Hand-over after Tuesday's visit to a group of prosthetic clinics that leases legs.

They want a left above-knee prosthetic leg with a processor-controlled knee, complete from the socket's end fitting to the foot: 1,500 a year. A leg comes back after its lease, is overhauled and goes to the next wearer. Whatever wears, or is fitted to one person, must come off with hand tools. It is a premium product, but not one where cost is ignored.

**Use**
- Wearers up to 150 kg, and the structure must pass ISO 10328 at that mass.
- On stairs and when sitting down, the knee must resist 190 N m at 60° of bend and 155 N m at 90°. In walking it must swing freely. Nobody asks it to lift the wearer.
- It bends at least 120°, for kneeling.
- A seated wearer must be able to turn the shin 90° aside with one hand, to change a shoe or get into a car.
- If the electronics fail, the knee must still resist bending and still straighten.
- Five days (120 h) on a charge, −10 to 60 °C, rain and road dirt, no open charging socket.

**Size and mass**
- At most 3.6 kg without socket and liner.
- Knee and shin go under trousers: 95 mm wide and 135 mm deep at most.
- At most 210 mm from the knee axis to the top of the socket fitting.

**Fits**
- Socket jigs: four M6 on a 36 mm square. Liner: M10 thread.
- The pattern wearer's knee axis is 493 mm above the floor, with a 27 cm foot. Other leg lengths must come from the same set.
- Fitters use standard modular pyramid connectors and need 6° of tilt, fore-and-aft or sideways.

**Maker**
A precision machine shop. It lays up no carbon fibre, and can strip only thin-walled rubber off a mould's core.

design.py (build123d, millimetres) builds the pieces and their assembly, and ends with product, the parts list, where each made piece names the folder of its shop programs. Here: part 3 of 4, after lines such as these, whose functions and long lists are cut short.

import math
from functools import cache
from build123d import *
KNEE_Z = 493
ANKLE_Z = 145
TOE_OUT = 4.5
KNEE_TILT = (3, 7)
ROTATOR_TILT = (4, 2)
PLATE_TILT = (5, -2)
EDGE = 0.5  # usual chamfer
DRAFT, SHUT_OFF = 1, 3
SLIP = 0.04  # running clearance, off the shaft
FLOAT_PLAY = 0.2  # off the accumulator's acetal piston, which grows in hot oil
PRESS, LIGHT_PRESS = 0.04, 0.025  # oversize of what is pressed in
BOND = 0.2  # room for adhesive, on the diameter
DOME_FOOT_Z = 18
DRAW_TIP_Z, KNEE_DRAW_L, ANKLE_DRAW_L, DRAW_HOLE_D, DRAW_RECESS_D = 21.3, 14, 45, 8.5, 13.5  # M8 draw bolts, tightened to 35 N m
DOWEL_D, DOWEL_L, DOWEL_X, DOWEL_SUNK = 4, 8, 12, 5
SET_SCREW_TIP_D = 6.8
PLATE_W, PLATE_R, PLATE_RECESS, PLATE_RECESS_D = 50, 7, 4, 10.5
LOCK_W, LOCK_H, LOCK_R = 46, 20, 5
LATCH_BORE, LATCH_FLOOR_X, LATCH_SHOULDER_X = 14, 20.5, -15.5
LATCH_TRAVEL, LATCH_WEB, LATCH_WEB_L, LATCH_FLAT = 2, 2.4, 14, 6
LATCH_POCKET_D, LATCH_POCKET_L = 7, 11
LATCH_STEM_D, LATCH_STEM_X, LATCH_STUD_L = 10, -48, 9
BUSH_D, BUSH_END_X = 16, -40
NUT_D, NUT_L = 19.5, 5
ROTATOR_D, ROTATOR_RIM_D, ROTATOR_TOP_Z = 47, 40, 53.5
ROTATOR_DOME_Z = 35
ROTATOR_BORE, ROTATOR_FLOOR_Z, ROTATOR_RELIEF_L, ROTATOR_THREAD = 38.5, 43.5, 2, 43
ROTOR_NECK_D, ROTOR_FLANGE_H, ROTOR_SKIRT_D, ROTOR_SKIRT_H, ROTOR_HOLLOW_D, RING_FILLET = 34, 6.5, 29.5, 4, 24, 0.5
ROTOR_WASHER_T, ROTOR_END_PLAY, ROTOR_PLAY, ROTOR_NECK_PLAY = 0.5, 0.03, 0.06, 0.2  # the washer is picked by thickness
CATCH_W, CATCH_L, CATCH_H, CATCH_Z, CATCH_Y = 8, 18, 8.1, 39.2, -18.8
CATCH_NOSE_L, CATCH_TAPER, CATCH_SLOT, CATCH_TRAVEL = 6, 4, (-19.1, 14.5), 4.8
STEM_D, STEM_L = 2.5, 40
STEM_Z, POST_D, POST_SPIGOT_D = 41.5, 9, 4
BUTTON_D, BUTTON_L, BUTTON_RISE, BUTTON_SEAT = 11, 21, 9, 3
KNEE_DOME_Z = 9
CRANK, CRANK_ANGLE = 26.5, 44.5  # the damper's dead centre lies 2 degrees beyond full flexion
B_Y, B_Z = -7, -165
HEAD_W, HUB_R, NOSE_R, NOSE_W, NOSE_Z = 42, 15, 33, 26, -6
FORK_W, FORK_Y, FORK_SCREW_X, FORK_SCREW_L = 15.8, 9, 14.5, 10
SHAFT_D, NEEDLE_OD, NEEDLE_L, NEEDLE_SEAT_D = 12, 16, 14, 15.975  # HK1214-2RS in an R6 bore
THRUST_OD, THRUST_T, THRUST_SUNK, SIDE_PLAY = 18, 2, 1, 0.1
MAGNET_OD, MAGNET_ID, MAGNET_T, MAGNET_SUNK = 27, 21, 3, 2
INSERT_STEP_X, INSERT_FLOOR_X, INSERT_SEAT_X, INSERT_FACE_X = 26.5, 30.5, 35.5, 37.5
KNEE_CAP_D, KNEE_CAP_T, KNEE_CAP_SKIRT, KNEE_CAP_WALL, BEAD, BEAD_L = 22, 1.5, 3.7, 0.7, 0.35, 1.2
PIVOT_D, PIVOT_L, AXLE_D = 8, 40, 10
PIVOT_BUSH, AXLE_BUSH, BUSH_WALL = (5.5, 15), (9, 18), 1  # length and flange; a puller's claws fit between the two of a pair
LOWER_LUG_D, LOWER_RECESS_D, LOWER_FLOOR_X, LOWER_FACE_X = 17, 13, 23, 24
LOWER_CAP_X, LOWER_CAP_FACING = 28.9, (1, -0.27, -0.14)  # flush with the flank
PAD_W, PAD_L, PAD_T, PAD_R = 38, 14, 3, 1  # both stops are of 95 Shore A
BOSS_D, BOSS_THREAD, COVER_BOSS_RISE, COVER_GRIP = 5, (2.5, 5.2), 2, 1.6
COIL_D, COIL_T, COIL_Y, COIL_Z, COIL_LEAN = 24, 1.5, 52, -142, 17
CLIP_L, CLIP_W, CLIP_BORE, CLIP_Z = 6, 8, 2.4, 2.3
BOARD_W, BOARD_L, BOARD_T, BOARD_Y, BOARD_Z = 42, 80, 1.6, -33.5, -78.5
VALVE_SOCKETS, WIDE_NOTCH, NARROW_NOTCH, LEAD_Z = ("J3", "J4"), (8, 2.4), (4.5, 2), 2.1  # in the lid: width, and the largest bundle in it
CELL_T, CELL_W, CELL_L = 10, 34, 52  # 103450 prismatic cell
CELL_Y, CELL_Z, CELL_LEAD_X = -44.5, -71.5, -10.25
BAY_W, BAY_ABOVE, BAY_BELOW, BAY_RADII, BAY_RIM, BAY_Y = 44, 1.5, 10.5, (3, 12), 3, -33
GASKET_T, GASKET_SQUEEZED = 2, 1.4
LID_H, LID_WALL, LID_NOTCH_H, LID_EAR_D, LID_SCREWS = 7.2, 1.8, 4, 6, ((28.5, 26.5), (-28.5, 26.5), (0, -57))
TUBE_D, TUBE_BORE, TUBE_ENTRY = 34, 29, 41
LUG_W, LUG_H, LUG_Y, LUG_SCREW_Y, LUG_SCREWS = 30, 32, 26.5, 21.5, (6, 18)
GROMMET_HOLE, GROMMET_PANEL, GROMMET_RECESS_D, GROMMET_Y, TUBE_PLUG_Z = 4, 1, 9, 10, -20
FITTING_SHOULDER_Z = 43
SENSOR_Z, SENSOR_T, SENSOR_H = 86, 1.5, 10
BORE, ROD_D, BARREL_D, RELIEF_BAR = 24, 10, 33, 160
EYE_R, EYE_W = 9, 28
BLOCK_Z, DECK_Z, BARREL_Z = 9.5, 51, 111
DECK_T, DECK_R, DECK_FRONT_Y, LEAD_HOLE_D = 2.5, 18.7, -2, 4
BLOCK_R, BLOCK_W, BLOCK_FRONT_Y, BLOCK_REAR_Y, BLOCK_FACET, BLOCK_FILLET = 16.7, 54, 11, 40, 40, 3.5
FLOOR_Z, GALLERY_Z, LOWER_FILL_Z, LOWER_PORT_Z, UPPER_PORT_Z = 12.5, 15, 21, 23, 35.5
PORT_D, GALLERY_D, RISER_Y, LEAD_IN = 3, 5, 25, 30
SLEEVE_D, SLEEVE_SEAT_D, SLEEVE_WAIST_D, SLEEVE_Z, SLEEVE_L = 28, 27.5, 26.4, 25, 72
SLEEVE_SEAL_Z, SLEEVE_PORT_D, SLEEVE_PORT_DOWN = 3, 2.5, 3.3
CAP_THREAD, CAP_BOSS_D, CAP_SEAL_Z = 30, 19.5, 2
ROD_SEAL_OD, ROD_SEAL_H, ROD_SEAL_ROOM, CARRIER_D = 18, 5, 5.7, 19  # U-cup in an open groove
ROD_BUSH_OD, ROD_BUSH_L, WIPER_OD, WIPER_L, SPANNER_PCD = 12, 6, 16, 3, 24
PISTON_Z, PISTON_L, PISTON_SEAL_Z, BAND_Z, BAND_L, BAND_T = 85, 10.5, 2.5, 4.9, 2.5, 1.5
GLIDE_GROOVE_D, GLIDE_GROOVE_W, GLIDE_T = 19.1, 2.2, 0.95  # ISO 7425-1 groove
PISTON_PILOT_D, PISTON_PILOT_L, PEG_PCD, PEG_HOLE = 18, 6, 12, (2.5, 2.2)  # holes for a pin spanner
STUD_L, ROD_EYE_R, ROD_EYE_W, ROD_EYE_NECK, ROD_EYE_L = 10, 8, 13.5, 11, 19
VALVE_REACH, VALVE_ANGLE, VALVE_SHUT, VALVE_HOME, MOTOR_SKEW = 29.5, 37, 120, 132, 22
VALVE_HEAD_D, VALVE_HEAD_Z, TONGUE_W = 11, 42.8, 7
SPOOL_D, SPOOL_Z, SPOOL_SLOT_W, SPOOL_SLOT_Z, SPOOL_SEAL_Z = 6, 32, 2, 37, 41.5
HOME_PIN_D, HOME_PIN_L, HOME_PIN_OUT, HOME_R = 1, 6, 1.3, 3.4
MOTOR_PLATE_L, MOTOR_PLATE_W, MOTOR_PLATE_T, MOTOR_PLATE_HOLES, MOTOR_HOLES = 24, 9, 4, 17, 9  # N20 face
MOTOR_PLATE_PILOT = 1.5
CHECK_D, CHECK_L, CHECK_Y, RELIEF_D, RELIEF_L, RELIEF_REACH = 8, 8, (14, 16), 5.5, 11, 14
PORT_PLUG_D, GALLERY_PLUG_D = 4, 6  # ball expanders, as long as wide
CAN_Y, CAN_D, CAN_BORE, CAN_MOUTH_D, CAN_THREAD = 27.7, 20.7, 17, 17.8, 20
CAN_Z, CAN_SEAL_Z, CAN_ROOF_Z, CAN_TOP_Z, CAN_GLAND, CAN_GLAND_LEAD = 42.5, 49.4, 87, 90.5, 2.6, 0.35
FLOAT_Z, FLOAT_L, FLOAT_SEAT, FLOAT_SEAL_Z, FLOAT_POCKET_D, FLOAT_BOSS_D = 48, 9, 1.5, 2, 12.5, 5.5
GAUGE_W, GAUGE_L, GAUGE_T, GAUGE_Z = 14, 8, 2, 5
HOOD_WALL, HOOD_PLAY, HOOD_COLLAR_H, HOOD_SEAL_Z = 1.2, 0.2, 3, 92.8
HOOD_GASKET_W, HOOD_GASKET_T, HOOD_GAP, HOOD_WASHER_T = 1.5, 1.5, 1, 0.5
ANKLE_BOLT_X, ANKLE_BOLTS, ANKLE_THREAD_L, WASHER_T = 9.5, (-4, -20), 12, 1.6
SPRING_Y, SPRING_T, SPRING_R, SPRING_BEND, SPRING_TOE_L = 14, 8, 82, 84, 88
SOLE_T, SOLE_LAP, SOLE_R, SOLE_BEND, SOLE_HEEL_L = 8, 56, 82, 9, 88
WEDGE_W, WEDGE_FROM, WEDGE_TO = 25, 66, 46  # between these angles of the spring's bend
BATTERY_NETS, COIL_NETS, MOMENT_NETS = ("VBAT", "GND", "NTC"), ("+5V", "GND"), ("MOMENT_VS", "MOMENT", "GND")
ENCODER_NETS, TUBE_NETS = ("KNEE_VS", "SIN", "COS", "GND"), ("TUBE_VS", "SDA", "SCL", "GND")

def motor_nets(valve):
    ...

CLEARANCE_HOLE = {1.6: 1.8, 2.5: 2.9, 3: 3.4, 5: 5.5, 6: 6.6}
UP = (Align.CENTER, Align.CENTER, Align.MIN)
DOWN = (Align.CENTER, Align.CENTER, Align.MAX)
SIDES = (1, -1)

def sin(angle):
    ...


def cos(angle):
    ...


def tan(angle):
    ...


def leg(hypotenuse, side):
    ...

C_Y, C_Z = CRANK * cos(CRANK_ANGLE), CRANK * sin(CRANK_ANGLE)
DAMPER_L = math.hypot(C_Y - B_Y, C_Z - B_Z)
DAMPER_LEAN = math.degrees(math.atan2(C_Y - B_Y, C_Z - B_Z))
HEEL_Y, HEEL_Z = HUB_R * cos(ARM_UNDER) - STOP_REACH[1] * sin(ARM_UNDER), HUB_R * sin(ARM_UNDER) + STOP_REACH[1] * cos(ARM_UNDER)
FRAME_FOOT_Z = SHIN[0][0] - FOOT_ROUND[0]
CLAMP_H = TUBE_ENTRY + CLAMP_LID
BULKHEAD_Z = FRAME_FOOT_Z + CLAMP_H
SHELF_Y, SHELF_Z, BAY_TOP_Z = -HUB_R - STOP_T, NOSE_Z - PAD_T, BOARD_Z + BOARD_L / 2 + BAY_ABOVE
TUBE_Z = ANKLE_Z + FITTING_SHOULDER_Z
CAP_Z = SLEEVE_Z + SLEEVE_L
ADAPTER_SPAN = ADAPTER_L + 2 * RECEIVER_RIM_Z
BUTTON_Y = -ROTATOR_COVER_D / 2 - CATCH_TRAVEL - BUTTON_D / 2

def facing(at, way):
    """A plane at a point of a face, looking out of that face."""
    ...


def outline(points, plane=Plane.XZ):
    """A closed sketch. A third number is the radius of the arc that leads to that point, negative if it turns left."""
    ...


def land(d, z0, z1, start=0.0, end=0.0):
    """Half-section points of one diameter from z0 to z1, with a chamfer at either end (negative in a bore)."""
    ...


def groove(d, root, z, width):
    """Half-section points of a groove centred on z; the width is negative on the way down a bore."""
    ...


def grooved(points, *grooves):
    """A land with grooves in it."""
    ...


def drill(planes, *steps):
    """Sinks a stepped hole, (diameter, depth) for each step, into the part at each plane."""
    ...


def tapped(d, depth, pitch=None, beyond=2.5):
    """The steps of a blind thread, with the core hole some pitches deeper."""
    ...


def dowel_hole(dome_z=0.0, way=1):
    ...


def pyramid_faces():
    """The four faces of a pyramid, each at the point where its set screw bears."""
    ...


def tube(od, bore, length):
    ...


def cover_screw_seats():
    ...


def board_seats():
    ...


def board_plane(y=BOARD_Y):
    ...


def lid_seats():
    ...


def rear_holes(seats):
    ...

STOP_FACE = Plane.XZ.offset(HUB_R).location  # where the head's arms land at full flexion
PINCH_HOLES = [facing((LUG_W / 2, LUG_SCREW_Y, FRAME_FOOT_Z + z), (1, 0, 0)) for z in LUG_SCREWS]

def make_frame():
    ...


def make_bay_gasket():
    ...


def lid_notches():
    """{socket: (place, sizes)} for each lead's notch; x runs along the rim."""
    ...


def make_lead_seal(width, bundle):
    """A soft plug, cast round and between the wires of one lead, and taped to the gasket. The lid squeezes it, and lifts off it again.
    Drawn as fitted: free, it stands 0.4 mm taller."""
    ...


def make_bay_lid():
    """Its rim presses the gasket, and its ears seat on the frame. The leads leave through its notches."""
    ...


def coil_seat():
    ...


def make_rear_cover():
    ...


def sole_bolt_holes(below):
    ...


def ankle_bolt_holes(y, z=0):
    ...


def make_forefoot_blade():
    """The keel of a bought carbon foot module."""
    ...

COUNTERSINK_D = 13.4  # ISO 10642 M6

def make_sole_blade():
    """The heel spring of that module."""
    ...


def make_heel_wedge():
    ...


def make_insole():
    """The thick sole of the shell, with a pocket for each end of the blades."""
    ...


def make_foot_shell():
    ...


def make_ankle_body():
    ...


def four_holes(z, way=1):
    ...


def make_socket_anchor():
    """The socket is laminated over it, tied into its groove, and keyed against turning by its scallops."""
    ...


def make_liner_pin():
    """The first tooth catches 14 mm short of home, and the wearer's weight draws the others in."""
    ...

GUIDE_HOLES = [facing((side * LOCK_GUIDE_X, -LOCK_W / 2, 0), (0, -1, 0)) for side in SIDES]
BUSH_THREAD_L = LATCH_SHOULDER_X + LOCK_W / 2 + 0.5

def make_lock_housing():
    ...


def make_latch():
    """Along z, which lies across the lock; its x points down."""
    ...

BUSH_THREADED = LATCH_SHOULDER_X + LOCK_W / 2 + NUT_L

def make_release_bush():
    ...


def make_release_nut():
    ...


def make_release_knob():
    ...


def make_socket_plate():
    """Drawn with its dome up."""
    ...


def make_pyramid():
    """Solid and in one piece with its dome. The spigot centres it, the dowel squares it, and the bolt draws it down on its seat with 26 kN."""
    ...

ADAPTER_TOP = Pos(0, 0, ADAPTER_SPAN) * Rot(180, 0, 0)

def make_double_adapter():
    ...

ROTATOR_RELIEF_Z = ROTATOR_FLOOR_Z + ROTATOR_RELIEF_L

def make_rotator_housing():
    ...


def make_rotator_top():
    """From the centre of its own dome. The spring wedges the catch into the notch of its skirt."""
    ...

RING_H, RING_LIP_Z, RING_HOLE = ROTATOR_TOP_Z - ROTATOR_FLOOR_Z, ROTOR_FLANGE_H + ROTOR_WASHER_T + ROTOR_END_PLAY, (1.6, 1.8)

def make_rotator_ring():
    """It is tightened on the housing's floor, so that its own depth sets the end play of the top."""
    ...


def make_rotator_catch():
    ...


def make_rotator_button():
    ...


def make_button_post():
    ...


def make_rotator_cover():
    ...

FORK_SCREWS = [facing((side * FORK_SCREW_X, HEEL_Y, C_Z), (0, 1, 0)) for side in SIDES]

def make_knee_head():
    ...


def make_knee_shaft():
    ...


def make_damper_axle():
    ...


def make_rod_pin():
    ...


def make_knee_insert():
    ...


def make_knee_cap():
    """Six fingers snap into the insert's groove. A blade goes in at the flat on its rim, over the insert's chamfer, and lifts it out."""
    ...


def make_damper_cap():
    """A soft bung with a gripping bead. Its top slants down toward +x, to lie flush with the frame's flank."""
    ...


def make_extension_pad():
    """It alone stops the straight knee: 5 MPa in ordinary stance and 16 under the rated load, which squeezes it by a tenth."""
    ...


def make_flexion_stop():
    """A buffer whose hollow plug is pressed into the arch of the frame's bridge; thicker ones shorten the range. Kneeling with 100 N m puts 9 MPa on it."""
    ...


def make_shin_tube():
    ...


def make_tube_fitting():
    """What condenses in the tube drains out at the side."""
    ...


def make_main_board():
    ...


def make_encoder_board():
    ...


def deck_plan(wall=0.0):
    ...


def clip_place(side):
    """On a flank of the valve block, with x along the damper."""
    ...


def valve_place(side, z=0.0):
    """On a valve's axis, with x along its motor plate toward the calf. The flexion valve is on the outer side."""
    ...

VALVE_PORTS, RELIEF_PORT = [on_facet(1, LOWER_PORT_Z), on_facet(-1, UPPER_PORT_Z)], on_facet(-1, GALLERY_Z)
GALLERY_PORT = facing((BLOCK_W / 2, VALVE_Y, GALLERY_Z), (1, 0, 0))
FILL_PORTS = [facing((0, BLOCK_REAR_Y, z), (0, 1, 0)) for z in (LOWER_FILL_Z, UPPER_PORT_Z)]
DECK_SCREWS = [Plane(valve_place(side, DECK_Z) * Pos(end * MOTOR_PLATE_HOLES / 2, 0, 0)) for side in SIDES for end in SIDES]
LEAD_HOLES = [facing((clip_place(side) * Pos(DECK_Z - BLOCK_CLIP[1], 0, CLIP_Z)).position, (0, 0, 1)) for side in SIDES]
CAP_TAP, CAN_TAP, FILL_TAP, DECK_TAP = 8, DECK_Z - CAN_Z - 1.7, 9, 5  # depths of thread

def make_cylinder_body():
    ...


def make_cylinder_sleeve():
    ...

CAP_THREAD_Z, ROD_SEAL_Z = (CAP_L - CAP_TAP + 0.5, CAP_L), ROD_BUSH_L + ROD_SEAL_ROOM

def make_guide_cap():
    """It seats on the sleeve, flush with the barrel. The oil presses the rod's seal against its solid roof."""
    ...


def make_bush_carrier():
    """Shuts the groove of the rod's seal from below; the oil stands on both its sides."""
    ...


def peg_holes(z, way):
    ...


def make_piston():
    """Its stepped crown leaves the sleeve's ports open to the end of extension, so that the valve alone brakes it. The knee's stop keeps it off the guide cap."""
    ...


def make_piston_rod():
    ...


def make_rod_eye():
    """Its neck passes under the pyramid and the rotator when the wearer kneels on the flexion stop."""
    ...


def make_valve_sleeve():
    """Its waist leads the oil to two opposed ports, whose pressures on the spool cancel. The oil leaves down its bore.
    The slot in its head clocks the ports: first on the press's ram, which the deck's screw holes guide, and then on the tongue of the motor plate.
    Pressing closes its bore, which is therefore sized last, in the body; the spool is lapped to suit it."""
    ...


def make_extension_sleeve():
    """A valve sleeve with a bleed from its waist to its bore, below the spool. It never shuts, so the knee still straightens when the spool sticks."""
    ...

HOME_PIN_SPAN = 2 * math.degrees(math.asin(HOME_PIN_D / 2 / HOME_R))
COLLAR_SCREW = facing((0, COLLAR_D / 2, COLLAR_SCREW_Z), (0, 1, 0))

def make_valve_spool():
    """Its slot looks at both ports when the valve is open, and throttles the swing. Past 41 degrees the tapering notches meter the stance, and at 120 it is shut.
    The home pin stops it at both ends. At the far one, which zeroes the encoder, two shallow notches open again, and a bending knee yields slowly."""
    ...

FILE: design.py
MOTOR_SCREW_Z, MOTOR_RECESS_D, MOTOR_PILOT_D = MOTOR_PLATE_T - 1.7, 3.3, 4
MOTOR_PLATE_H, HOME_ANGLE = MOTOR_PLATE_PILOT + MOTOR_PLATE_T, 180 + VALVE_HOME + HOME_PIN_SPAN / 2
HOME_HOLE = facing((HOME_R * cos(HOME_ANGLE), HOME_R * sin(HOME_ANGLE), -MOTOR_PLATE_PILOT), (0, 0, -1))


def under_plate(span):
    return [facing((side * span / 2, 0, -MOTOR_PLATE_PILOT), (0, 0, -1)) for side in SIDES]


def make_motor_plate():
    """Its tongue stands in the valve's bore and in the slot of the sleeve, and the motor's boss in its middle."""
    with BuildPart() as plate:
        Cylinder((VALVE_HEAD_D - SLIP) / 2, MOTOR_PLATE_PILOT, align=DOWN)
        Box(MOTOR_PLATE_L, TONGUE_W - 0.1, MOTOR_PLATE_H, mode=Mode.INTERSECT)
        with BuildSketch():
            SlotOverall(MOTOR_PLATE_L, MOTOR_PLATE_W)
        extrude(amount=MOTOR_PLATE_T)
        drill(under_plate(0)[:1], (MOTOR_PILOT_D, MOTOR_PLATE_H))
        drill(under_plate(MOTOR_PLATE_HOLES), (CLEARANCE_HOLE[2.5], MOTOR_PLATE_H))
        drill(under_plate(MOTOR_HOLES), (MOTOR_RECESS_D, MOTOR_PLATE_PILOT + MOTOR_SCREW_Z), (CLEARANCE_HOLE[1.6], MOTOR_PLATE_H))
        drill([HOME_HOLE], (HOME_PIN_D + BOND / 2, MOTOR_PLATE_H))
    return plate.part


CAN_THREAD_Z = (DECK_Z - CAN_TAP + 0.6, CAN_SEAL_Z - 0.8)
CAN_VENT = facing((0, -CAN_D / 2, CAN_ROOF_Z - 2), (0, -1, 0))


def make_accumulator_can():
    """Its nose is screwed down on the floor of its seat, and the relief of its thread holds the seal."""
    (z0, z1), top = CAN_THREAD_Z, 2 * CAN_SEAL_Z - CAN_THREAD_Z[1]
    with BuildPart() as can:
        revolve(outline([*land(CAN_THREAD - 1.3, CAN_Z, z0), *land(CAN_THREAD, z0, z1, 0.4), *land(CAN_THREAD - 1.3, z1, top), *land(CAN_D - 0.1, top, CAN_TOP_Z, 0, 1),
                         *land(3, CAN_TOP_Z, CAN_ROOF_Z), *land(CAN_BORE, CAN_ROOF_Z, CAN_Z + (CAN_MOUTH_D - CAN_BORE) / 2 / tan(LEAD_IN / 2)), (CAN_MOUTH_D / 2, CAN_Z)]), Axis.Z)
        drill([CAN_VENT], (1, 4))
        drill(peg_holes(CAN_TOP_Z, 1), PEG_HOLE)
    return can.part


FLOAT_THREAD = tapped(2, 5)


def accumulator_piston_blank():
    d = CAN_BORE - FLOAT_PLAY
    with BuildPart() as piston:
        revolve(outline([(0, 0), *grooved(land(d, 0, FLOAT_L, 0.3, EDGE), groove(d, CAN_BORE - 2.5, FLOAT_SEAL_Z, 2)), (0, FLOAT_L)]), Axis.Z)
    return piston.part


def make_accumulator_piston():
    """While the damper is filled, an M2 rod through the can's roof holds it up by its boss, which leaves 1.2 ml of oil in reserve under the spring."""
    with BuildPart() as piston:
        add(accumulator_piston_blank())
        add(Pos(0, 0, FLOAT_SEAT) * tube(FLOAT_POCKET_D, FLOAT_BOSS_D, FLOAT_L), mode=Mode.SUBTRACT)
        drill([Plane.XY.offset(FLOAT_L)], *FLOAT_THREAD)
    return piston.part


HOOD_H = CAN_TOP_Z - DECK_Z + HOOD_WALL


def hood_body(wall=0.0):
    """The hood's outer body; with a wall, the room inside it."""
    with BuildPart() as body:
        extrude(deck_plan(wall), HOOD_H - wall, taper=0.6 * DRAFT)
        if not wall:
            chamfer(body.edges().group_by(Axis.Z)[-1], 0.4)
    return body.part


def barrel_room():
    """The bore of the hood's collar, which the seal enters from below."""
    with BuildPart() as room:
        revolve(outline([(0, HOOD_H - HOOD_WALL), *land(BARREL_D + HOOD_PLAY, HOOD_H - HOOD_WALL, HOOD_H + HOOD_COLLAR_H, -0.4), (0, HOOD_H + HOOD_COLLAR_H)]), Axis.Z)
    return room.part


def make_valve_hood():
    """A shut bell over the motors. Its roof seats on the accumulator, its rim presses a gasket on the deck, and its collar is sealed to the barrel."""
    with BuildPart() as hood:
        add(hood_body())
        with BuildSketch(Plane.XY.offset(HOOD_H)):
            Circle((BARREL_D + HOOD_PLAY) / 2 + HOOD_WALL)
        extrude(amount=HOOD_COLLAR_H, taper=DRAFT)
        add([hood_body(HOOD_WALL), barrel_room()], mode=Mode.SUBTRACT)
        split(bisect_by=Plane.XY.offset(HOOD_GAP))
        drill([facing((0, CAN_Y, HOOD_H), (0, 0, 1))], (CLEARANCE_HOLE[3], HOOD_WALL))
    return hood.part


def make_hood_gasket():
    with BuildPart() as gasket:
        extrude(deck_plan(), HOOD_GASKET_T)
        extrude(deck_plan(HOOD_GASKET_W), HOOD_GASKET_T, mode=Mode.SUBTRACT)
    return gasket.part


# ---------------------------------------------------------------- Coil springs: wire, outer diameter, active coils, free length, fitted length

RETURN_SPRING = (2, 22.6, 9.5, 104, PISTON_Z - FLOOR_Z)  # 62 N on the straight knee, against some 27 N of friction in the seals
ACCUMULATOR_SPRING = (1.1, 12.2, 8.5, 53, CAN_ROOF_Z - FLOAT_Z - FLOAT_SEAT)  # keeps the oil at 0.8 to 1.5 bar
LATCH_SPRING = (0.8, 6.4, 7, 17.5, LATCH_POCKET_L + LATCH_TRAVEL)
CATCH_SPRING = (0.5, 4.5, 13, 22, CATCH_SLOT[1] - CATCH_Y - CATCH_L)


def coil_spring(wire, outer, coils, free, fitted):
    return tube(outer, outer - 2 * wire, fitted)


def make_return_spring():
    return coil_spring(*RETURN_SPRING)


def make_accumulator_spring():
    return coil_spring(*ACCUMULATOR_SPRING)


def make_latch_spring():
    return coil_spring(*LATCH_SPRING)


def make_catch_spring():
    return coil_spring(*CATCH_SPRING)


# ---------------------------------------------------------------- Bought parts

CAP_HEADS = {1.6: (3, 1.5), 2.5: (4.5, 2), 5: (8.5, 4), 6: (10, 5), 8: (13, 6)}  # ISO 4762: head, key
BUTTON_HEADS = {2.5: (4.7, 1.4, 1.5), 3: (5.7, 1.65, 2), 4: (7.6, 2.2, 2.5), 6: (10.5, 3.3, 4)}  # ISO 7380: head, height, key


def cut_key_socket(z, key, depth):
    with BuildSketch(Plane.XY.offset(z)) as socket:
        RegularPolygon(key / 2, 6, major_radius=False)
    extrude(socket.sketch, -depth, mode=Mode.SUBTRACT)


def shank(d, length, top=0.0):
    return [(0, -length), *land(d, -length, top, min(0.12 * d, 0.6))]


def make_cap_screw(d, length):
    head, key = CAP_HEADS[d]
    with BuildPart() as screw:
        revolve(outline([*shank(d, length), *land(head, 0, d, 0, d / 12), (0, d)]), Axis.Z)
        cut_key_socket(d, key, 0.55 * d)
    return screw.part


def make_button_screw(d, length):
    head, high, key = BUTTON_HEADS[d]
    with BuildPart() as screw:
        revolve(outline([*shank(d, length), *land(head, 0, 0.15 * high), (0.62 * key, high, -0.55 * head), (0, high)]), Axis.Z)
        cut_key_socket(high, key, 0.6 * high)
    return screw.part


def make_countersunk_screw(length):
    with BuildPart() as screw:
        revolve(outline([*shank(6, length, (6 - COUNTERSINK_D) / 2), (COUNTERSINK_D / 2, 0), (0, 0)]), Axis.Z)
        cut_key_socket(0, 4, 2.6)
    return screw.part


def make_set_screw(d, length):
    with BuildPart() as screw:
        revolve(outline([*shank(d, length), (0, 0)]), Axis.Z)
        cut_key_socket(0, d / 2, 0.39 * length)
    return screw.part


def make_sole_nut():
    with BuildPart() as nut:
        with BuildSketch():
            RegularPolygon(5, 6, major_radius=False)
            Circle(3, mode=Mode.SUBTRACT)
        extrude(amount=5.2)
    return nut.part


def make_dowel(d, length):
    with BuildPart() as dowel:
        revolve(outline([(0, 0), *land(d, 0, length, d / 10, d / 10), (0, length)]), Axis.Z)
    return dowel.part


def make_o_ring(bore, cord):
    with BuildPart() as ring:
        Torus((bore + cord) / 2, cord / 2)
    return ring.part


def make_needle_cup():
    """With a lip seal in each end."""
    with BuildPart() as cup:
        Cylinder((NEEDLE_SEAT_D + PRESS) / 2, NEEDLE_L)
        fillet(cup.edges().filter_by(GeomType.CIRCLE), 0.4)
        Cylinder(NEEDLE_OD / 2 - 0.5, NEEDLE_L - 5, mode=Mode.SUBTRACT)
        Cylinder(SHAFT_D / 2 + SLIP, NEEDLE_L, mode=Mode.SUBTRACT)
    return cup.part


def make_needle_cage():
    middle = SHAFT_D / 2 + 0.75
    with BuildPart() as cage:
        Cylinder(middle + 0.375, NEEDLE_L - 5.2)
        Cylinder(middle - 0.3, NEEDLE_L, mode=Mode.SUBTRACT)
        with PolarLocations(middle, 22):
            Cylinder(0.74, NEEDLE_L - 6.2)
    return cage.part


def make_flanged_bush(d, length, flange):
    with BuildPart() as bush:
        revolve(outline([*land(d + 2 * BUSH_WALL + PRESS, BUSH_WALL - length, 0, 0.3), *land(flange, 0, BUSH_WALL), *land(d, BUSH_WALL, BUSH_WALL - length, -0.6)]), Axis.Z)
    return bush.part


def make_rod_wiper():
    with BuildPart() as wiper:
        revolve(outline([(ROD_D / 2 + 1, 0), *land(WIPER_OD + PRESS, 0, WIPER_L, EDGE), (ROD_D / 2 + 1.5, WIPER_L), (ROD_D / 2 + 0.4, WIPER_L + 1.5), *land(ROD_D, WIPER_L + 1.5, WIPER_L)]), Axis.Z)
    return wiper.part


def make_rod_seal():
    """A U-cup with its heel on z = 0, drawn as fitted: free, its lips stand wider than the groove."""
    inner, outer, lip = ROD_D / 2, ROD_SEAL_OD / 2, 0.82 * ROD_SEAL_H
    middle = (inner + outer) / 2
    half = [(inner + 0.3, 0), (inner + 0.1, 0.3), (inner + 0.1, 2), (inner, lip), (inner + 0.3, ROD_SEAL_H), (middle - 0.8, ROD_SEAL_H)]
    with BuildPart() as seal:
        revolve(outline([*half, (middle, 0.55 * ROD_SEAL_H), *[(2 * middle - r, z) for r, z in half[::-1]]]), Axis.Z)
    return seal.part


def make_guide_band():
    with BuildPart() as band:
        revolve(outline([*land(BORE - SLIP, 0, BAND_L), *land(BORE - 2 * BAND_T, BAND_L, 0)]), Axis.Z, 352)
    return band.part


def make_cartridge_valve(d, length):
    """A pressed-in check or relief valve, drawn shut; it opens toward z = 0."""
    with BuildPart() as valve:
        revolve(outline([(0, 2), *land(0.65 * d, 2, 0), *land(d + 1.5 * PRESS, 0, length, 0.3, 0.3), *land(0.6 * d, length, length - 2), (0, length - 1.2, -d)]), Axis.Z)
    return valve.part


def make_expander_plug(d):
    """Drawn with its ball driven in and its sleeve spread into the wall."""
    with BuildPart() as plug:
        revolve(outline([(0, -d), *land(d + LIGHT_PRESS, -d, 0, 0.3), *land(0.75 * d, 0, -0.3 * d), (0, -0.05 * d, -0.43 * d)]), Axis.Z)
    return plug.part


def make_fill_plug():
    with BuildPart() as plug:
        revolve(outline([(0, -8), *land(10, -8, -1.5, 0.7), *land(8.4, -1.5, 0), *land(14, 0, 3, 0, EDGE), (0, 3)]), Axis.Z)
        cut_key_socket(3, 5, 5)
    return plug.part


MOTOR_LEAD = (-6, 0, 26.5)  # the six wires leave the encoder board here


def make_valve_motor():
    """N20 gear motor with its face on z = 0 and its shaft pointing down."""
    with BuildPart() as motor:
        Box(12, 10, 9, align=UP)  # gearbox
        Cylinder(2, 0.8, align=DOWN)
        with BuildSketch(Plane.XY.offset(9)):
            Circle(6)
            Rectangle(13, 10, mode=Mode.INTERSECT)
        extrude(amount=15)
        with Locations((0, 0, 24)):
            Cylinder(2.5, 2, align=UP)
            Cylinder(0.5, 6, align=UP)
        with Locations((0, 0, 26)):  # encoder board
            Box(12, 10, 1, align=UP)
        with Locations((0, 0, 29)):  # encoder magnet
            Cylinder(3.8, 3, align=UP)
        drill([facing((0, 0, -0.8), (0, 0, -1))], (3.06, 5.3))
        drill([facing((side * MOTOR_HOLES / 2, 0, 0), (0, 0, -1)) for side in SIDES], (1.6, 2))
    return motor.part


def make_valve_motor_shaft():
    with BuildPart() as shaft:
        with Locations((0, 0, 4.5)):
            Cylinder(1.5, 14.5, align=DOWN)
        with Locations((0, 2.5, -1)):
            Box(3, 3, 10, align=DOWN, mode=Mode.SUBTRACT)
    return shaft.part


def make_battery():
    with BuildPart() as cell:
        Box(CELL_W, CELL_L, CELL_T, align=UP)
        fillet(cell.edges().filter_by(Axis.Y), 3)
    return cell.part

def make_charging_coil():
    """The magnet that holds the charger and the winding lie on the cover (z = 0), with the ferrite behind them."""
    ferrite_z = COIL_T - 0.6
    with BuildPart() as coil:
        revolve(outline([(0, 0), *land(8, 0, ferrite_z), *land(10, ferrite_z, 0), *land(COIL_D - 2, 0, ferrite_z), *land(COIL_D, ferrite_z, COIL_T), (0, COIL_T)]), Axis.Z)
    return coil.part


def make_grommet():
    with BuildPart() as grommet:
        low, high = -GROMMET_PANEL - 1.2, 1.2
        revolve(outline([*grooved(land(6.5, low, high, 0.4, 0.4), groove(6.5, GROMMET_HOLE, -GROMMET_PANEL / 2, GROMMET_PANEL)), *land(2.5, high, low, -0.3, -0.3)]), Axis.Z)
    return grommet.part


def make_wire_clip():
    """The bundle runs along x."""
    with BuildPart() as clip:
        with BuildSketch(Plane.YZ):
            Rectangle(CLIP_W, 1, align=(Align.CENTER, Align.MIN))
            with Locations((0, CLIP_Z)):
                Circle(CLIP_BORE / 2 + 0.8)
                Circle(CLIP_BORE / 2, mode=Mode.SUBTRACT)
                Rectangle(CLIP_BORE / 2, CLIP_BORE, align=(Align.CENTER, Align.MIN), mode=Mode.SUBTRACT)
        extrude(amount=CLIP_L / 2, both=True)
    return clip.part


def make_moment_sensor():
    with BuildPart() as sensor:
        Box(GAUGE_W, GAUGE_L, GAUGE_T, align=UP)
        fillet(sensor.edges().filter_by(Axis.Z), 1.5)
    return sensor.part


def make_load_sensor():
    """Four gauges on a foil, bonded round the tube's bore above the fitting, where the tube's wall alone carries the load, and potted."""
    return tube(TUBE_BORE - BOND / 2, TUBE_BORE - 2 * SENSOR_T, SENSOR_H)


# ---------------------------------------------------------------- Places


def tilted(backward, inward):
    return Rot(-backward, -inward, 0)


def outward(side, x, y=0.0, z=0.0):
    """On an axis across the leg, with z pointing away from the middle."""
    return Pos(side * x, y, z) * Rot(0, 90 * side, 0)


def at(place, x=0.0, y=0.0, z=0.0):
    return [round(v, 4) for v in (place * Pos(x, y, z)).position]


def way(place, x=0.0, y=0.0, z=1.0):
    return [round(v, 6) for v in (place * Pos(x, y, z)).position - place.position]


FLIP = Rot(180, 0, 0)
KNEE = Pos(0, 0, KNEE_Z)
KNEE_DOME = KNEE * Pos(0, 0, KNEE_DOME_Z)
ROTATOR = KNEE_DOME * tilted(*KNEE_TILT)
ROTOR = ROTATOR * Pos(0, 0, ROTATOR_DOME_Z)
ADAPTER = ROTOR * tilted(*ROTATOR_TILT)
LOCK = ADAPTER * Pos(0, 0, ADAPTER_SPAN) * tilted(*PLATE_TILT)
LATCH = LOCK * Rot(0, 90, 0)
DAMPER = KNEE * Pos(0, B_Y, B_Z) * Rot(-DAMPER_LEAN, 0, 0)
CAN = DAMPER * Pos(0, CAN_Y, 0)
CLAMP = KNEE * Pos(0, 0, FRAME_FOOT_Z)
SOLE = Rot(0, 0, TOE_OUT)
ANKLE = SOLE * Pos(0, 0, ANKLE_Z)
BOARD = KNEE * board_plane().location
LID = KNEE * board_plane(BAY_Y + GASKET_SQUEEZED).location
ENCODER_BOARD = KNEE * Plane.YZ.offset(-INSERT_STEP_X).location
CELL = KNEE * board_plane(CELL_Y).location * Pos(0, CELL_Z - BOARD_Z, 0)
COIL = KNEE * coil_seat().location
VALVES = [DAMPER * valve_place(side) for side in SIDES]
MOTORS = [DAMPER * valve_place(side, DECK_Z + MOTOR_PLATE_T) for side in SIDES]
MOTOR_PLATES = [DAMPER * valve_place(side, DECK_Z) for side in SIDES]
CLIPS = [DAMPER * clip_place(side) for side in SIDES]
RECEIVERS = {"ankle": (ANKLE, ANKLE), "knee": (ROTATOR, KNEE_DOME), "rotator": (ADAPTER, ROTOR), "plate": (ADAPTER * ADAPTER_TOP, LOCK * FLIP)}


def set_screws():
    """(receiver, length, place) of each alignment screw, run in until it bears on its pyramid. The double adapter's two inner ones stand proud."""
    screws = []
    for name, (receiver, pyramid) in RECEIVERS.items():
        for face in pyramid_faces():
            hole, seat = Plane(receiver * face.location), Plane(pyramid * face.location)
            square = min(hole.z_dir.dot(seat.z_dir), 1)
            tip = ((seat.origin - hole.origin).dot(seat.z_dir) + SET_SCREW_TIP_D / 2 * leg(1, square)) / square
            proud = name in ("rotator", "plate") and hole.z_dir.X < -0.5
            length = 20 if proud else 18 if tip < -3 else 16 if tip < 0 else 12
            screws.append((name, length, hole.offset(tip + length).location))
    return screws


def damper_cap_place(side):
    return KNEE * Plane((side * LOWER_FACE_X, B_Y, B_Z), x_dir=(0, *LOWER_CAP_FACING[1:]), z_dir=(side, 0, 0)).location


if __name__ == "__main__":
    pyramid, dowel, sole_bolt, sole_nut = make_pyramid(), make_dowel(DOWEL_D, DOWEL_L), make_countersunk_screw(25), make_sole_nut()
    set_screw, long_set_screw, inner_set_screw, fork_screw, spool_screw = make_set_screw(8, 12), make_set_screw(8, 16), make_set_screw(8, 20), make_set_screw(4, FORK_SCREW_L), make_set_screw(2, 3)
    plate_screw, pinch_screw, deck_screw, motor_screw = make_cap_screw(6, 35), make_cap_screw(5, LUG_W), make_cap_screw(2.5, 8), make_cap_screw(1.6, 3)
    shaft_screw, axle_screw, ankle_bolt, small_screw = make_button_screw(6, 10), make_button_screw(4, 8), make_button_screw(6, 20), make_button_screw(2.5, 6)
    shaft_washer, axle_washer, blade_washer = tube(18, 6.4, WASHER_T), tube(12, 4.3, 1), tube(12, 6.4, WASHER_T)
    wire_clip, home_pin = make_wire_clip(), make_dowel(HOME_PIN_D, HOME_PIN_L)
    wide_seal, narrow_seal, deck_seal = make_lead_seal(*WIDE_NOTCH), make_lead_seal(*NARROW_NOTCH), tube(LEAD_HOLE_D, WIDE_NOTCH[1], DECK_T)
    knee_insert, knee_cap, damper_cap = make_knee_insert(), make_knee_cap(), make_damper_cap()
    needle_cup, needle_cage, thrust_washer = make_needle_cup(), make_needle_cage(), tube(THRUST_OD, SHAFT_D + 0.1, THRUST_T)
    pivot_bush, axle_bush = make_flanged_bush(PIVOT_D, *PIVOT_BUSH), make_flanged_bush(AXLE_D, *AXLE_BUSH)
    valve_sleeve, spool, spool_seal = make_valve_sleeve(), make_valve_spool(), make_o_ring(4, 1)
    motor_plate, motor, motor_shaft = make_motor_plate(), make_valve_motor(), make_valve_motor_shaft()
    check_valve, fill_plug, fill_ring = make_cartridge_valve(CHECK_D, CHECK_L), make_fill_plug(), tube(13.5, 10.2, 1)
    expander, gallery_plug = make_expander_plug(PORT_PLUG_D), make_expander_plug(GALLERY_PLUG_D)

    assembly = Compound(children=[
        LOCK * Pos(0, 0, LOCK_H / 2) * make_socket_anchor(),  # Socket anchor-1
        LOCK * make_liner_pin(),  # Liner pin-1
        LOCK * make_lock_housing(),  # Lock housing-1
        LATCH * make_latch(),  # Latch-1
        LATCH * Pos(0, 0, LATCH_FLOOR_X - LATCH_SPRING[-1]) * make_latch_spring(),  # Latch spring-1
        LOCK * outward(-1, -LATCH_SHOULDER_X) * make_release_bush(),  # Release bush-1
        LOCK * outward(-1, LOCK_W / 2) * make_release_nut(),  # Release nut-1
        LOCK * outward(-1, -LATCH_STEM_X) * make_release_knob(),  # Release knob-1
        *[LOCK * hole.offset(LATCH_FLAT + 16.1 - LOCK_W / 2).location * long_set_screw for hole in GUIDE_HOLES],  # Guide screw
        LOCK * FLIP * make_socket_plate(),  # Socket plate-1
        *[LOCK * hole.location * plate_screw for hole in four_holes(PLATE_RECESS - DOME_FOOT_Z, -1)],  # Plate screw
        *[place * pyramid for place in (KNEE_DOME, ANKLE)],  # Pyramid
        *[place * dowel_hole().offset(-DOWEL_SUNK).location * dowel for place in (KNEE_DOME, ANKLE)],  # Pyramid dowel
        KNEE_DOME * Pos(0, 0, DRAW_TIP_Z - KNEE_DRAW_L) * FLIP * make_cap_screw(8, KNEE_DRAW_L),  # Knee draw bolt-1
        ANKLE * Pos(0, 0, DRAW_TIP_Z - ANKLE_DRAW_L) * FLIP * make_cap_screw(8, ANKLE_DRAW_L),  # Ankle draw bolt-1
        *[place * set_screw for _, length, place in set_screws() if length == 12],  # Set screw
        *[place * long_set_screw for _, length, place in set_screws() if length == 16],  # Long set screw
        *[place * make_set_screw(8, 18) for _, length, place in set_screws() if length == 18],  # Deep set screw
        *[place * inner_set_screw for _, length, place in set_screws() if length == 20],  # Inner set screw
        ADAPTER * make_double_adapter(),  # Double adapter-1
        ROTOR * make_rotator_top(),  # Rotator top-1
        ROTATOR * Pos(0, 0, ROTATOR_FLOOR_Z + ROTOR_FLANGE_H) * tube(ROTATOR_BORE - 2 * RING_FILLET, ROTOR_NECK_D, ROTOR_WASHER_T),  # Rotator washer-1
        ROTATOR * Pos(0, 0, ROTATOR_FLOOR_Z) * make_rotator_ring(),  # Rotator ring-1
        ROTATOR * make_rotator_housing(),  # Rotator housing-1
        ROTATOR * Pos(0, CATCH_Y, CATCH_Z) * make_rotator_catch(),  # Rotator catch-1
        ROTATOR * Pos(0, BUTTON_Y + STEM_L, STEM_Z) * Rot(90, 0, 0) * make_dowel(STEM_D, STEM_L),  # Button stem-1
        ROTATOR * Pos(0, BUTTON_Y, STEM_Z) * make_button_post(),  # Button post-1
        ROTATOR * Pos(0, BUTTON_Y, STEM_Z + BUTTON_RISE) * Rot(0, 90, 0) * make_rotator_button(),  # Rotator button-1
        ROTATOR * make_rotator_cover(),  # Rotator cover-1
        ROTATOR * Pos(0, CATCH_SLOT[1], STEM_Z) * Rot(90, 0, 0) * make_catch_spring(),  # Catch spring-1
        KNEE * make_knee_head(),  # Knee head-1
        *[KNEE * outward(side, (HEAD_W - NEEDLE_L) / 2 - THRUST_SUNK - 0.3) * needle_cup for side in SIDES],  # Needle bearing cup
        *[KNEE * outward(side, (HEAD_W - NEEDLE_L) / 2 - THRUST_SUNK - 0.3) * needle_cage for side in SIDES],  # Needle bearing cage
        *[KNEE * outward(side, HEAD_W / 2 - THRUST_SUNK) * thrust_washer for side in SIDES],  # Thrust washer
        KNEE * outward(-1, HEAD_W / 2 - MAGNET_SUNK) * tube(MAGNET_OD, MAGNET_ID, MAGNET_T),  # Encoder magnet-1
        KNEE * outward(1, 0, C_Y, C_Z) * make_rod_pin(),  # Rod pin-1
        *[KNEE * hole.offset(C_Y + PIVOT_D / 2 + FORK_SCREW_L - HEEL_Y).location * fork_screw for hole in FORK_SCREWS],  # Rod pin screw
        KNEE * make_frame(),  # Frame-1
        KNEE * outward(1, 0) * make_knee_shaft(),  # Knee shaft-1
        *[KNEE * outward(side, 0) * knee_insert for side in SIDES],  # Knee insert
        *[KNEE * outward(side, INSERT_FLOOR_X) * shaft_washer for side in SIDES],  # Shaft washer
        *[KNEE * outward(side, INSERT_FLOOR_X + WASHER_T) * shaft_screw for side in SIDES],  # Shaft screw
        *[KNEE * outward(side, INSERT_FACE_X - KNEE_CAP_T) * Rot(0, 0, 90 - 90 * side) * knee_cap for side in SIDES],  # Knee cap
        KNEE * outward(1, 0, B_Y, B_Z) * make_damper_axle(),  # Damper axle-1
        *[KNEE * outward(side, LOWER_FLOOR_X, B_Y, B_Z) * axle_washer for side in SIDES],  # Axle washer
        *[KNEE * outward(side, LOWER_FACE_X, B_Y, B_Z) * axle_screw for side in SIDES],  # Axle screw
        *[damper_cap_place(side) * damper_cap for side in SIDES],  # Damper cap
        KNEE * Pos(0, SHELF_Y - PAD_L / 2, SHELF_Z) * make_extension_pad(),  # Extension pad-1
        KNEE * STOP_FACE * make_flexion_stop(),  # Flexion stop-1
        KNEE * make_rear_cover(),  # Rear cover-1
        *[KNEE * hole.offset(COVER_GRIP).location * small_screw for hole in rear_holes(cover_screw_seats())],  # Cover screw
        COIL * make_charging_coil(),  # Charging coil-1
        BOARD * make_main_board(),  # Main board-1
        *[KNEE * hole.offset(BOARD_T).location * small_screw for hole in rear_holes(board_seats())],  # Board screw
        KNEE * board_plane(BAY_Y).location * make_bay_gasket(),  # Bay gasket-1
        LID * make_bay_lid(),  # Bay lid-1
        *[KNEE * hole.offset(LID_WALL).location * small_screw for hole in rear_holes(lid_seats())],  # Lid screw
        *[LID * place * wide_seal for place, sizes in lid_notches().values() if sizes == WIDE_NOTCH],  # Wide lead seal
        *[LID * place * narrow_seal for place, sizes in lid_notches().values() if sizes == NARROW_NOTCH],  # Narrow lead seal
        ENCODER_BOARD * make_encoder_board(),  # Encoder board-1
        CELL * make_battery(),  # Battery-1
        DAMPER * make_cylinder_body(),  # Cylinder body-1
        DAMPER * Pos(0, -EYE_R, GAUGE_Z) * Rot(90, 0, 0) * make_moment_sensor(),  # Moment sensor-1
        *[DAMPER * outward(side, EYE_W / 2) * axle_bush for side in SIDES],  # Axle bush
        *[DAMPER * outward(side, ROD_EYE_W / 2, 0, DAMPER_L) * pivot_bush for side in SIDES],  # Pivot bush
        DAMPER * Pos(0, 0, SLEEVE_Z) * make_cylinder_sleeve(),  # Cylinder sleeve-1
        DAMPER * Pos(0, 0, SLEEVE_Z + SLEEVE_SEAL_Z) * make_o_ring(25.5, 1),  # Sleeve seal-1
        DAMPER * Pos(0, 0, CAP_Z) * make_guide_cap(),  # Guide cap-1
        DAMPER * Pos(0, 0, CAP_Z + CAP_SEAL_Z) * make_o_ring(25, 1.5),  # Cap seal-1
        DAMPER * Pos(0, 0, CAP_Z) * make_bush_carrier(),  # Bush carrier-1
        DAMPER * Pos(0, 0, CAP_Z) * tube(ROD_BUSH_OD + PRESS, ROD_D, ROD_BUSH_L),  # Rod bush-1
        DAMPER * Pos(0, 0, CAP_Z + ROD_SEAL_Z) * FLIP * make_rod_seal(),  # Rod seal-1
        DAMPER * Pos(0, 0, BARREL_Z) * make_rod_wiper(),  # Rod wiper-1
        DAMPER * Pos(0, 0, PISTON_Z) * make_piston(),  # Piston-1
        DAMPER * Pos(0, 0, PISTON_Z + PISTON_SEAL_Z) * make_o_ring(19, 1.8),  # Seal energiser-1
        DAMPER * Pos(0, 0, PISTON_Z + PISTON_SEAL_Z - GLIDE_GROOVE_W / 2 + 0.1) * tube(BORE, BORE - 2 * GLIDE_T, GLIDE_GROOVE_W - 0.2),  # Piston seal-1
        DAMPER * Pos(0, 0, PISTON_Z + BAND_Z) * make_guide_band(),  # Guide band-1
        DAMPER * Pos(0, 0, PISTON_Z + PISTON_L) * make_piston_rod(),  # Piston rod-1
        DAMPER * Pos(0, 0, DAMPER_L) * make_rod_eye(),  # Rod eye-1
        DAMPER * Pos(0, 0, FLOOR_Z) * make_return_spring(),  # Return spring-1
        *[DAMPER * port.offset(seat_y - BLOCK_REAR_Y).location * check_valve for port, seat_y in zip(FILL_PORTS, CHECK_Y)],  # Check valve
        *[DAMPER * port.location * fill_ring for port in FILL_PORTS],  # Sealing ring
        *[DAMPER * port.offset(1).location * fill_plug for port in FILL_PORTS],  # Fill plug
        *[DAMPER * port.location * expander for port in VALVE_PORTS],  # Expander plug
        *[DAMPER * port.location * gallery_plug for port in (GALLERY_PORT, RELIEF_PORT)],  # Gallery plug
        DAMPER * RELIEF_PORT.offset(RELIEF_REACH + RELIEF_L - BLOCK_FACET).location * FLIP * make_cartridge_valve(RELIEF_D, RELIEF_L),  # Relief valve-1
        VALVES[0] * valve_sleeve,  # Valve sleeve-1
        VALVES[1] * make_extension_sleeve(),  # Extension sleeve-1
        *[place * spool for place in VALVES],  # Valve spool
        *[place * Pos(0, 0, SPOOL_SEAL_Z) * spool_seal for place in VALVES],  # Spool seal
        *[place * COLLAR_SCREW.location * spool_screw for place in VALVES],  # Spool screw
        *[place * Pos(0, 0, DECK_Z + MOTOR_PLATE_T) * motor_shaft for place in VALVES],  # Valve motor shaft
        *[place * motor for place in MOTORS],  # Valve motor
        *[place * motor_plate for place in MOTOR_PLATES],  # Motor plate
        *[place * HOME_HOLE.offset(HOME_PIN_OUT - HOME_PIN_L).location * home_pin for place in MOTOR_PLATES],  # Home pin
        *[place * Pos(end * MOTOR_HOLES / 2, 0, MOTOR_SCREW_Z - MOTOR_PLATE_T) * FLIP * motor_screw for place in MOTORS for end in SIDES],  # Motor screw
        *[DAMPER * hole.offset(MOTOR_PLATE_T).location * deck_screw for hole in DECK_SCREWS],  # Deck screw
        CAN * make_accumulator_can(),  # Accumulator can-1
        CAN * Pos(0, 0, CAN_SEAL_Z) * make_o_ring(18.5, 1.2),  # Can seal-1
        CAN * Pos(0, 0, FLOAT_Z) * make_accumulator_piston(),  # Accumulator piston-1
        CAN * Pos(0, 0, FLOAT_Z + FLOAT_SEAL_Z) * make_o_ring(14, 1.5),  # Accumulator seal-1
        CAN * Pos(0, 0, FLOAT_Z + FLOAT_SEAT) * make_accumulator_spring(),  # Accumulator spring-1
        *[DAMPER * hole.offset(-DECK_T).location * deck_seal for hole in LEAD_HOLES],  # Deck lead seal
        DAMPER * Pos(0, 0, DECK_Z) * make_hood_gasket(),  # Hood gasket-1
        DAMPER * Pos(0, 0, HOOD_SEAL_Z) * make_o_ring(31.5, 1),  # Hood seal-1
        DAMPER * Pos(0, 0, DECK_Z) * make_valve_hood(),  # Valve hood-1
        CAN * Pos(0, 0, CAN_TOP_Z + HOOD_WALL) * tube(7, 3.2, HOOD_WASHER_T),  # Hood washer-1
        CAN * Pos(0, 0, CAN_TOP_Z + HOOD_WALL + HOOD_WASHER_T) * make_button_screw(3, 6),  # Hood screw-1
        *[place * wire_clip for place in CLIPS],  # Wire clip
        *[KNEE * hole.location * pinch_screw for hole in PINCH_HOLES],  # Pinch screw
        CLAMP * Pos(0, GROMMET_Y, CLAMP_H) * make_grommet(),  # Grommet-1
        Pos(0, 0, TUBE_Z) * make_shin_tube(),  # Shin tube-1
        Pos(0, 0, TUBE_Z + 1) * make_o_ring(33, 2),  # Tube ring-1
        ANKLE * make_tube_fitting(),  # Tube fitting-1
        ANKLE * Pos(0, 0, SENSOR_Z) * make_load_sensor(),  # Load sensor-1
        ANKLE * make_ankle_body(),  # Ankle body-1
        *[ANKLE * hole.location * blade_washer for hole in ankle_bolt_holes(SPRING_Y + SPRING_T)],  # Ankle washer
        *[ANKLE * hole.location * ankle_bolt for hole in ankle_bolt_holes(SPRING_Y + SPRING_T + WASHER_T)],  # Ankle bolt
        SOLE * make_forefoot_blade(),  # Forefoot blade-1
        SOLE * make_sole_blade(),  # Sole blade-1
        *[SOLE * hole.location * sole_bolt for hole in sole_bolt_holes(SOLE_T)],  # Sole bolt
        *[SOLE * hole.location * FLIP * blade_washer for hole in sole_bolt_holes(-SPRING_T)],  # Sole washer
        *[SOLE * hole.location * FLIP * sole_nut for hole in sole_bolt_holes(-SPRING_T - WASHER_T)],  # Sole nut
        SOLE * Plane.YZ.offset(-WEDGE_W / 2).location * make_heel_wedge(),  # Heel wedge-1
        SOLE * make_insole(),  # Insole-1
        SOLE * make_foot_shell(),  # Foot shell-1
    ])

    def made(name, material, finish, **more):
        return {name: {"folder": name.lower().replace(" ", "_"), "material": material, "finish": finish, **more}}

    def bought(name, what, material=None, finish=None, grams=None, **more):
        return {name: {key: value for key, value in dict(bought=what, material=material, finish=finish, grams=grams, **more).items() if value is not None}}

    def thread(male, d, pitch, z0, z1, x=0, y=0):
        return {"male": male, "d": d, "pitch": pitch, "from": [x, y, z0], "to": [x, y, z1]}

    def copies(count, *names):
        return [f"{name}-{k + 1}" for name in names for k in range(count)]

    def put(names, direction=None, travel=40, **more):
        return {"put": [names] if isinstance(names, str) else names, **({"from": direction, "travel": travel} if direction else {}), **more}

    def from_both_sides(*names):
        return [put(f"{name}-{k + 1}", [side, 0, 0], 30) for name in names for k, side in enumerate(SIDES)]

    def group(name, *steps):
        return {"group": name, "steps": list(steps)}

    def alignment_screws(receiver):
        """The copies in one receiver, each with the way it comes from."""
        kinds = (("Set screw", 12), ("Long set screw", 16), ("Deep set screw", 18), ("Inner set screw", 20))
        named = [(f"{name}-{k + 1}", screw) for name, length in kinds for k, screw in enumerate(s for s in set_screws() if s[1] == length)]
        return {copy: way(place) for copy, (where, _, place) in named if where == receiver}

    def tighten(receiver):
        return [put(copy, direction, 16) for copy, direction in alignment_screws(receiver).items()]

    def bent(angle):
        """The knee's angle, and the accumulator's travel for the oil that the rod displaces."""
        length = math.hypot(CRANK * cos(CRANK_ANGLE - angle) - B_Y, CRANK * sin(CRANK_ANGLE - angle) - B_Z)
        return {"knee": angle, "accumulator": round((DAMPER_L - length) * (ROD_D / CAN_BORE) ** 2, 1)}

    ALLOY, HARD_STAINLESS, TITANIUM = "aluminium 7075-T6", "stainless steel 420", "titanium grade 5"
    OLIVE, BLACK = "#3e3d31 plastic", "#17171a anodised"
    NEEDLES, GEAR_MOTOR = "drawn cup needle bearing HK1214-2RS, 12 x 16 x 14, sealed and greased", "micro metal gear motor N20, 3 V, 100:1, 100 rpm, encoder"
    SEALANT = "MS polymer adhesive sealant for electronics, cured in place"  # gives off no siloxanes, which would foul the brushes of the motors
    LEAD_PLUG = "MS polymer adhesive sealant for electronics, cast round the wires of the lead and cured before it is fitted"
    ACROSS, UPWARD, DOWNWARD, BEHIND = [1, 0, 0], [0, 0, 1], [0, 0, -1], [0, 1, 0]
    LID_SEALS = [*copies(2, "Wide lead seal"), *copies(4, "Narrow lead seal")]
    WEARER = 1470  # the floor's push under 150 kg
    ROD_UP, ROD_DOWN, INWARD = way(DAMPER), way(DAMPER, z=-1), way(LATCH, z=-1)

    def lead(copy, place, point, out, row, by="lead", pitch=1):
        return {"on": copy, "by": by, "at": at(place, *point), "out": way(place, *out), "row": way(place, *row), "pitch": pitch}

    def tube_plug(out, mate, **more):
        return {**lead("Shin tube-1", CLAMP, (0, TUBE_BORE / 2 - 3, TUBE_PLUG_Z), (0, 0, out), (1, 0, 0), "PicoBlade 4", 1.25), "mates": mate, **more}

    def taped(copy, place, point, along=(0, 0, 1), **more):
        return {"by": "tape", "on": copy, "at": at(place, *point), "along": way(place, *along), **more}

    def clipped(k, **more):
        return {"by": f"Wire clip-{k + 1}", "at": at(CLIPS[k], z=CLIP_Z), "along": way(CLIPS[k], 1, 0, 0), **more}

    def harness(name, step, unit, socket, wires, holds, run, **plug):
        """Twisted wires from one unit to a socket of the main board or to a free plug, pin for pin. wires: nets, size, colours, amps."""
        nets, size, colours, amps = wires
        far = {"board": "Main board-1", "ref": socket} if isinstance(socket, str) else socket
        return {"name": name, "after": step, "ends": {"unit": unit, "plug": {**far, **plug}}, "holds": holds,
                "runs": [{"via": ["unit", *run, "plug"], "cover": "twisted"}],
                "wires": [[net, f"unit.{pin}", f"plug.{pin}", f"{size} {colour}", amps if pin < 3 else SIGNAL] for pin, (net, colour) in enumerate(zip(nets, colours.split()), 1)]}

    # Rails: +5V from the charging coil, 0.3 A (J2); VBAT from the cell, 3.7 V, 1 A at most, fused 1.5 A (BT1); +3V3 for logic, 0.15 A (U2);
    # +VS for the analogue sensors and motor encoders, 3.3 V, 35 mA, pulsed at rest (Q10); +VM for the motors, 3 V, 1 A (U5).
    # Each sensor and encoder is fed through a 20 mA PTC of 12 ohms or more (F4 to F8), so that a short outside the bay takes neither the rail nor another sensor down.
    # Valve motors, 0.43 A stalled: bridges Q2 to Q5 and Q6 to Q9, with their encoders, through J3 (6 ways) and J4 (7 ways, the last empty), whose plugs fit only their own socket.
    # Knee encoder: J5, to the processor's converter.
    # Hot oil: from 70 C the knee beeps and vibrates, and from 80 C it holds the safe state until the damper has cooled.
    # Safe state: if the cell fails, C23 carries the rails for a second; if the processor hangs, U7 resets it.
    # Left undriven, the bridges run the flexion valve to its safety notches and the extension valve wide open, each against its home pin; F2 and F3 limit the stall.
    # On the charger, +VM stays off until the processor asks for it, so that the motors can't starve a flat cell.
    # The damper's three leads are plugged, and the lid is shut, while the damper still lies behind the frame; their slack then hangs in loops, for its swing of 9 degrees about B.
    FINE, SIGNAL = "AWG30 silicone", 0.01
    TUBE_WIRES = (TUBE_NETS, FINE, "red blue yellow black", SIGNAL)
    OWN_SOCKET = "the lead reaches only its own socket"

    harnesses = [
        harness("Battery lead", "Board screw-1", lead("Battery-1", CELL, (CELL_LEAD_X, -CELL_L / 2, CELL_T / 2), (0, -1, 0), (1, 0, 0)), "BT1",
                (BATTERY_NETS, "AWG26 PTFE", "red black white", 0.9), {}, [41]),
        harness("Encoder lead", "Bay gasket-1", {"board": "Encoder board-1", "ref": "J1"}, "J5",
                (ENCODER_NETS, FINE, "red yellow green black", SIGNAL), {"wall": taped("Frame-1", KNEE, (-35.2, -10, -50), (0, -1, -1))}, [28, "wall", 34], keyed=OWN_SOCKET),
        *[harness(f"{name} valve lead", "Deck screw-1", lead(f"Valve motor-{k + 1}", MOTORS[k], MOTOR_LEAD, (-1, 0, 0), (0, 1, 0)), f"J{3 + k}",
                  (motor_nets(valve), FINE, "white red blue green yellow black", 0.43), {"block": clipped(k)},
                  [48, "block", 108, at(KNEE, side * 23, -2, -148), at(KNEE, side * 22, -16, -148), at(KNEE, side * 24, -17, -115)], fitted_in_place=True)
          for k, (name, valve, side) in enumerate((("Flexion", "FLEX", 1), ("Extension", "EXT", -1)))],
        harness("Moment sensor lead", "Deck screw-1", lead("Moment sensor-1", DAMPER, (0, -EYE_R - GAUGE_T, GAUGE_Z), (0, -1, 0), (1, 0, 0)), "J7",
                (MOMENT_NETS, FINE, "red white black", SIGNAL), {}, [72, at(KNEE, 8, -28, -164), at(KNEE, 0, -31, -171), at(KNEE, -5, -33, -160)]),
        # The plug pair reaches below the clamp's mouth and the sensor's lead hangs in a loop, so the tube is changed with the knee shut.
        harness("Tube socket lead", "Bay gasket-1", tube_plug(1, "Tube sensor lead.plug", after="@tube"), "J6", TUBE_WIRES,
                {"seal": taped("Grommet-1", CLAMP, (0, GROMMET_Y, CLAMP_H), by="glue"), "wall": taped("Frame-1", KNEE, (-10.5, -36.8, -158))},
                [64, "seal", 68, at(KNEE, -7, -7, BULKHEAD_Z + 1.5), at(KNEE, -10, -26, BULKHEAD_Z + 2), "wall", 38], keyed=OWN_SOCKET, fitted_in_place=True),
        harness("Tube sensor lead", "Load sensor-1", lead("Load sensor-1", ANKLE, (0, SENSOR_T - TUBE_BORE / 2, SENSOR_Z + SENSOR_H / 2), (0, 1, 0), (1, 0, 0)), tube_plug(-1, "Tube socket lead.unit"), TUBE_WIRES, {},
                [100, at(ANKLE, -7, -3, FITTING_SHOULDER_Z + 18), at(ANKLE, z=FITTING_SHOULDER_Z + 8), at(ANKLE, 7, 3, FITTING_SHOULDER_Z + 18)]),
        harness("Charging lead", "Bay gasket-1", lead("Charging coil-1", COIL, (0, -8, COIL_T), (0, 0, 1), (1, 0, 0), "solder", 2.5), "J2",
                (COIL_NETS, "AWG28 silicone", "red black", 0.3),
                {"floor": taped("Frame-1", KNEE, (9, -7, BULKHEAD_Z + 1), (0, 1, 0)), "wall": taped("Frame-1", KNEE, (5, -39.3, -152))},
                [100, at(KNEE, -14, 30, -170), at(KNEE, 9, 16, BULKHEAD_Z + 3), "floor", 53, "wall", 33]),
    ]

    product = {
        "name": "Above-knee prosthetic leg with processor-controlled hydraulic knee",
        "yearly": 1500,
        "pieces": {
            **made("Socket anchor", ALLOY, BLACK),
            **made("Liner pin", HARD_STAINLESS, "stainless steel"),
            **made("Lock housing", ALLOY, "aluminium", threads=[{"male": False, "d": BUSH_D, "pitch": 1, "from": [-LOCK_W / 2, 0, 0], "to": [BUSH_THREAD_L - LOCK_W / 2, 0, 0]}]),
            **made("Latch", HARD_STAINLESS, "stainless steel", threads=[thread(True, 6, 1, LATCH_STEM_X - LATCH_STUD_L, LATCH_STEM_X - 2)]),
            **made("Latch spring", "stainless steel 304", "stainless steel"),
            **made("Release bush", "aluminium 6061-T6", "#1741a8 anodised", threads=[thread(True, BUSH_D, 1, 0, BUSH_THREADED)]),
            **made("Release nut", "aluminium 6061-T6", BLACK, threads=[thread(False, BUSH_D, 1, 0, NUT_L)]),
            **made("Release knob", "aluminium 6061-T6", BLACK, threads=[thread(False, 6, 1, 0, LATCH_STUD_L + 1.5)]),
            **made("Socket plate", TITANIUM, "titanium"),
            **made("Pyramid", TITANIUM, "titanium"),
            **made("Double adapter", TITANIUM, "titanium"),
            **made("Rotator top", HARD_STAINLESS, "stainless steel"),
            **made("Rotator ring", "alloy steel 42CrMo4", "nickel", threads=[thread(True, ROTATOR_THREAD, 1, 0, RING_H)]),
            **made("Rotator cover", "aluminium 6061-T6", "#45444e anodised"),
            **made("Button post", "aluminium 6061-T6", "#6a6e78 anodised"),
            **made("Rotator housing", ALLOY, "aluminium", threads=[thread(False, ROTATOR_THREAD, 1, ROTATOR_TOP_Z, ROTATOR_RELIEF_Z)]),
            **made("Rotator catch", HARD_STAINLESS, "stainless steel"),
            **made("Rotator button", "aluminium 6061-T6", BLACK),
            **made("Catch spring", "stainless steel 304", "stainless steel"),
            **made("Knee head", ALLOY, "aluminium"),
            **made("Frame", "aluminium A356", "#3e3d31 paint"),
            **made("Knee shaft", "case-hardening steel 16MnCr5", "chrome"),
            **made("Rod pin", HARD_STAINLESS, "ground steel"),
            **made("Knee insert", ALLOY, "#3e3d31 paint"),
            **made("Knee cap", "acetal (POM)", OLIVE),
            **made("Damper axle", HARD_STAINLESS, "ground steel"),
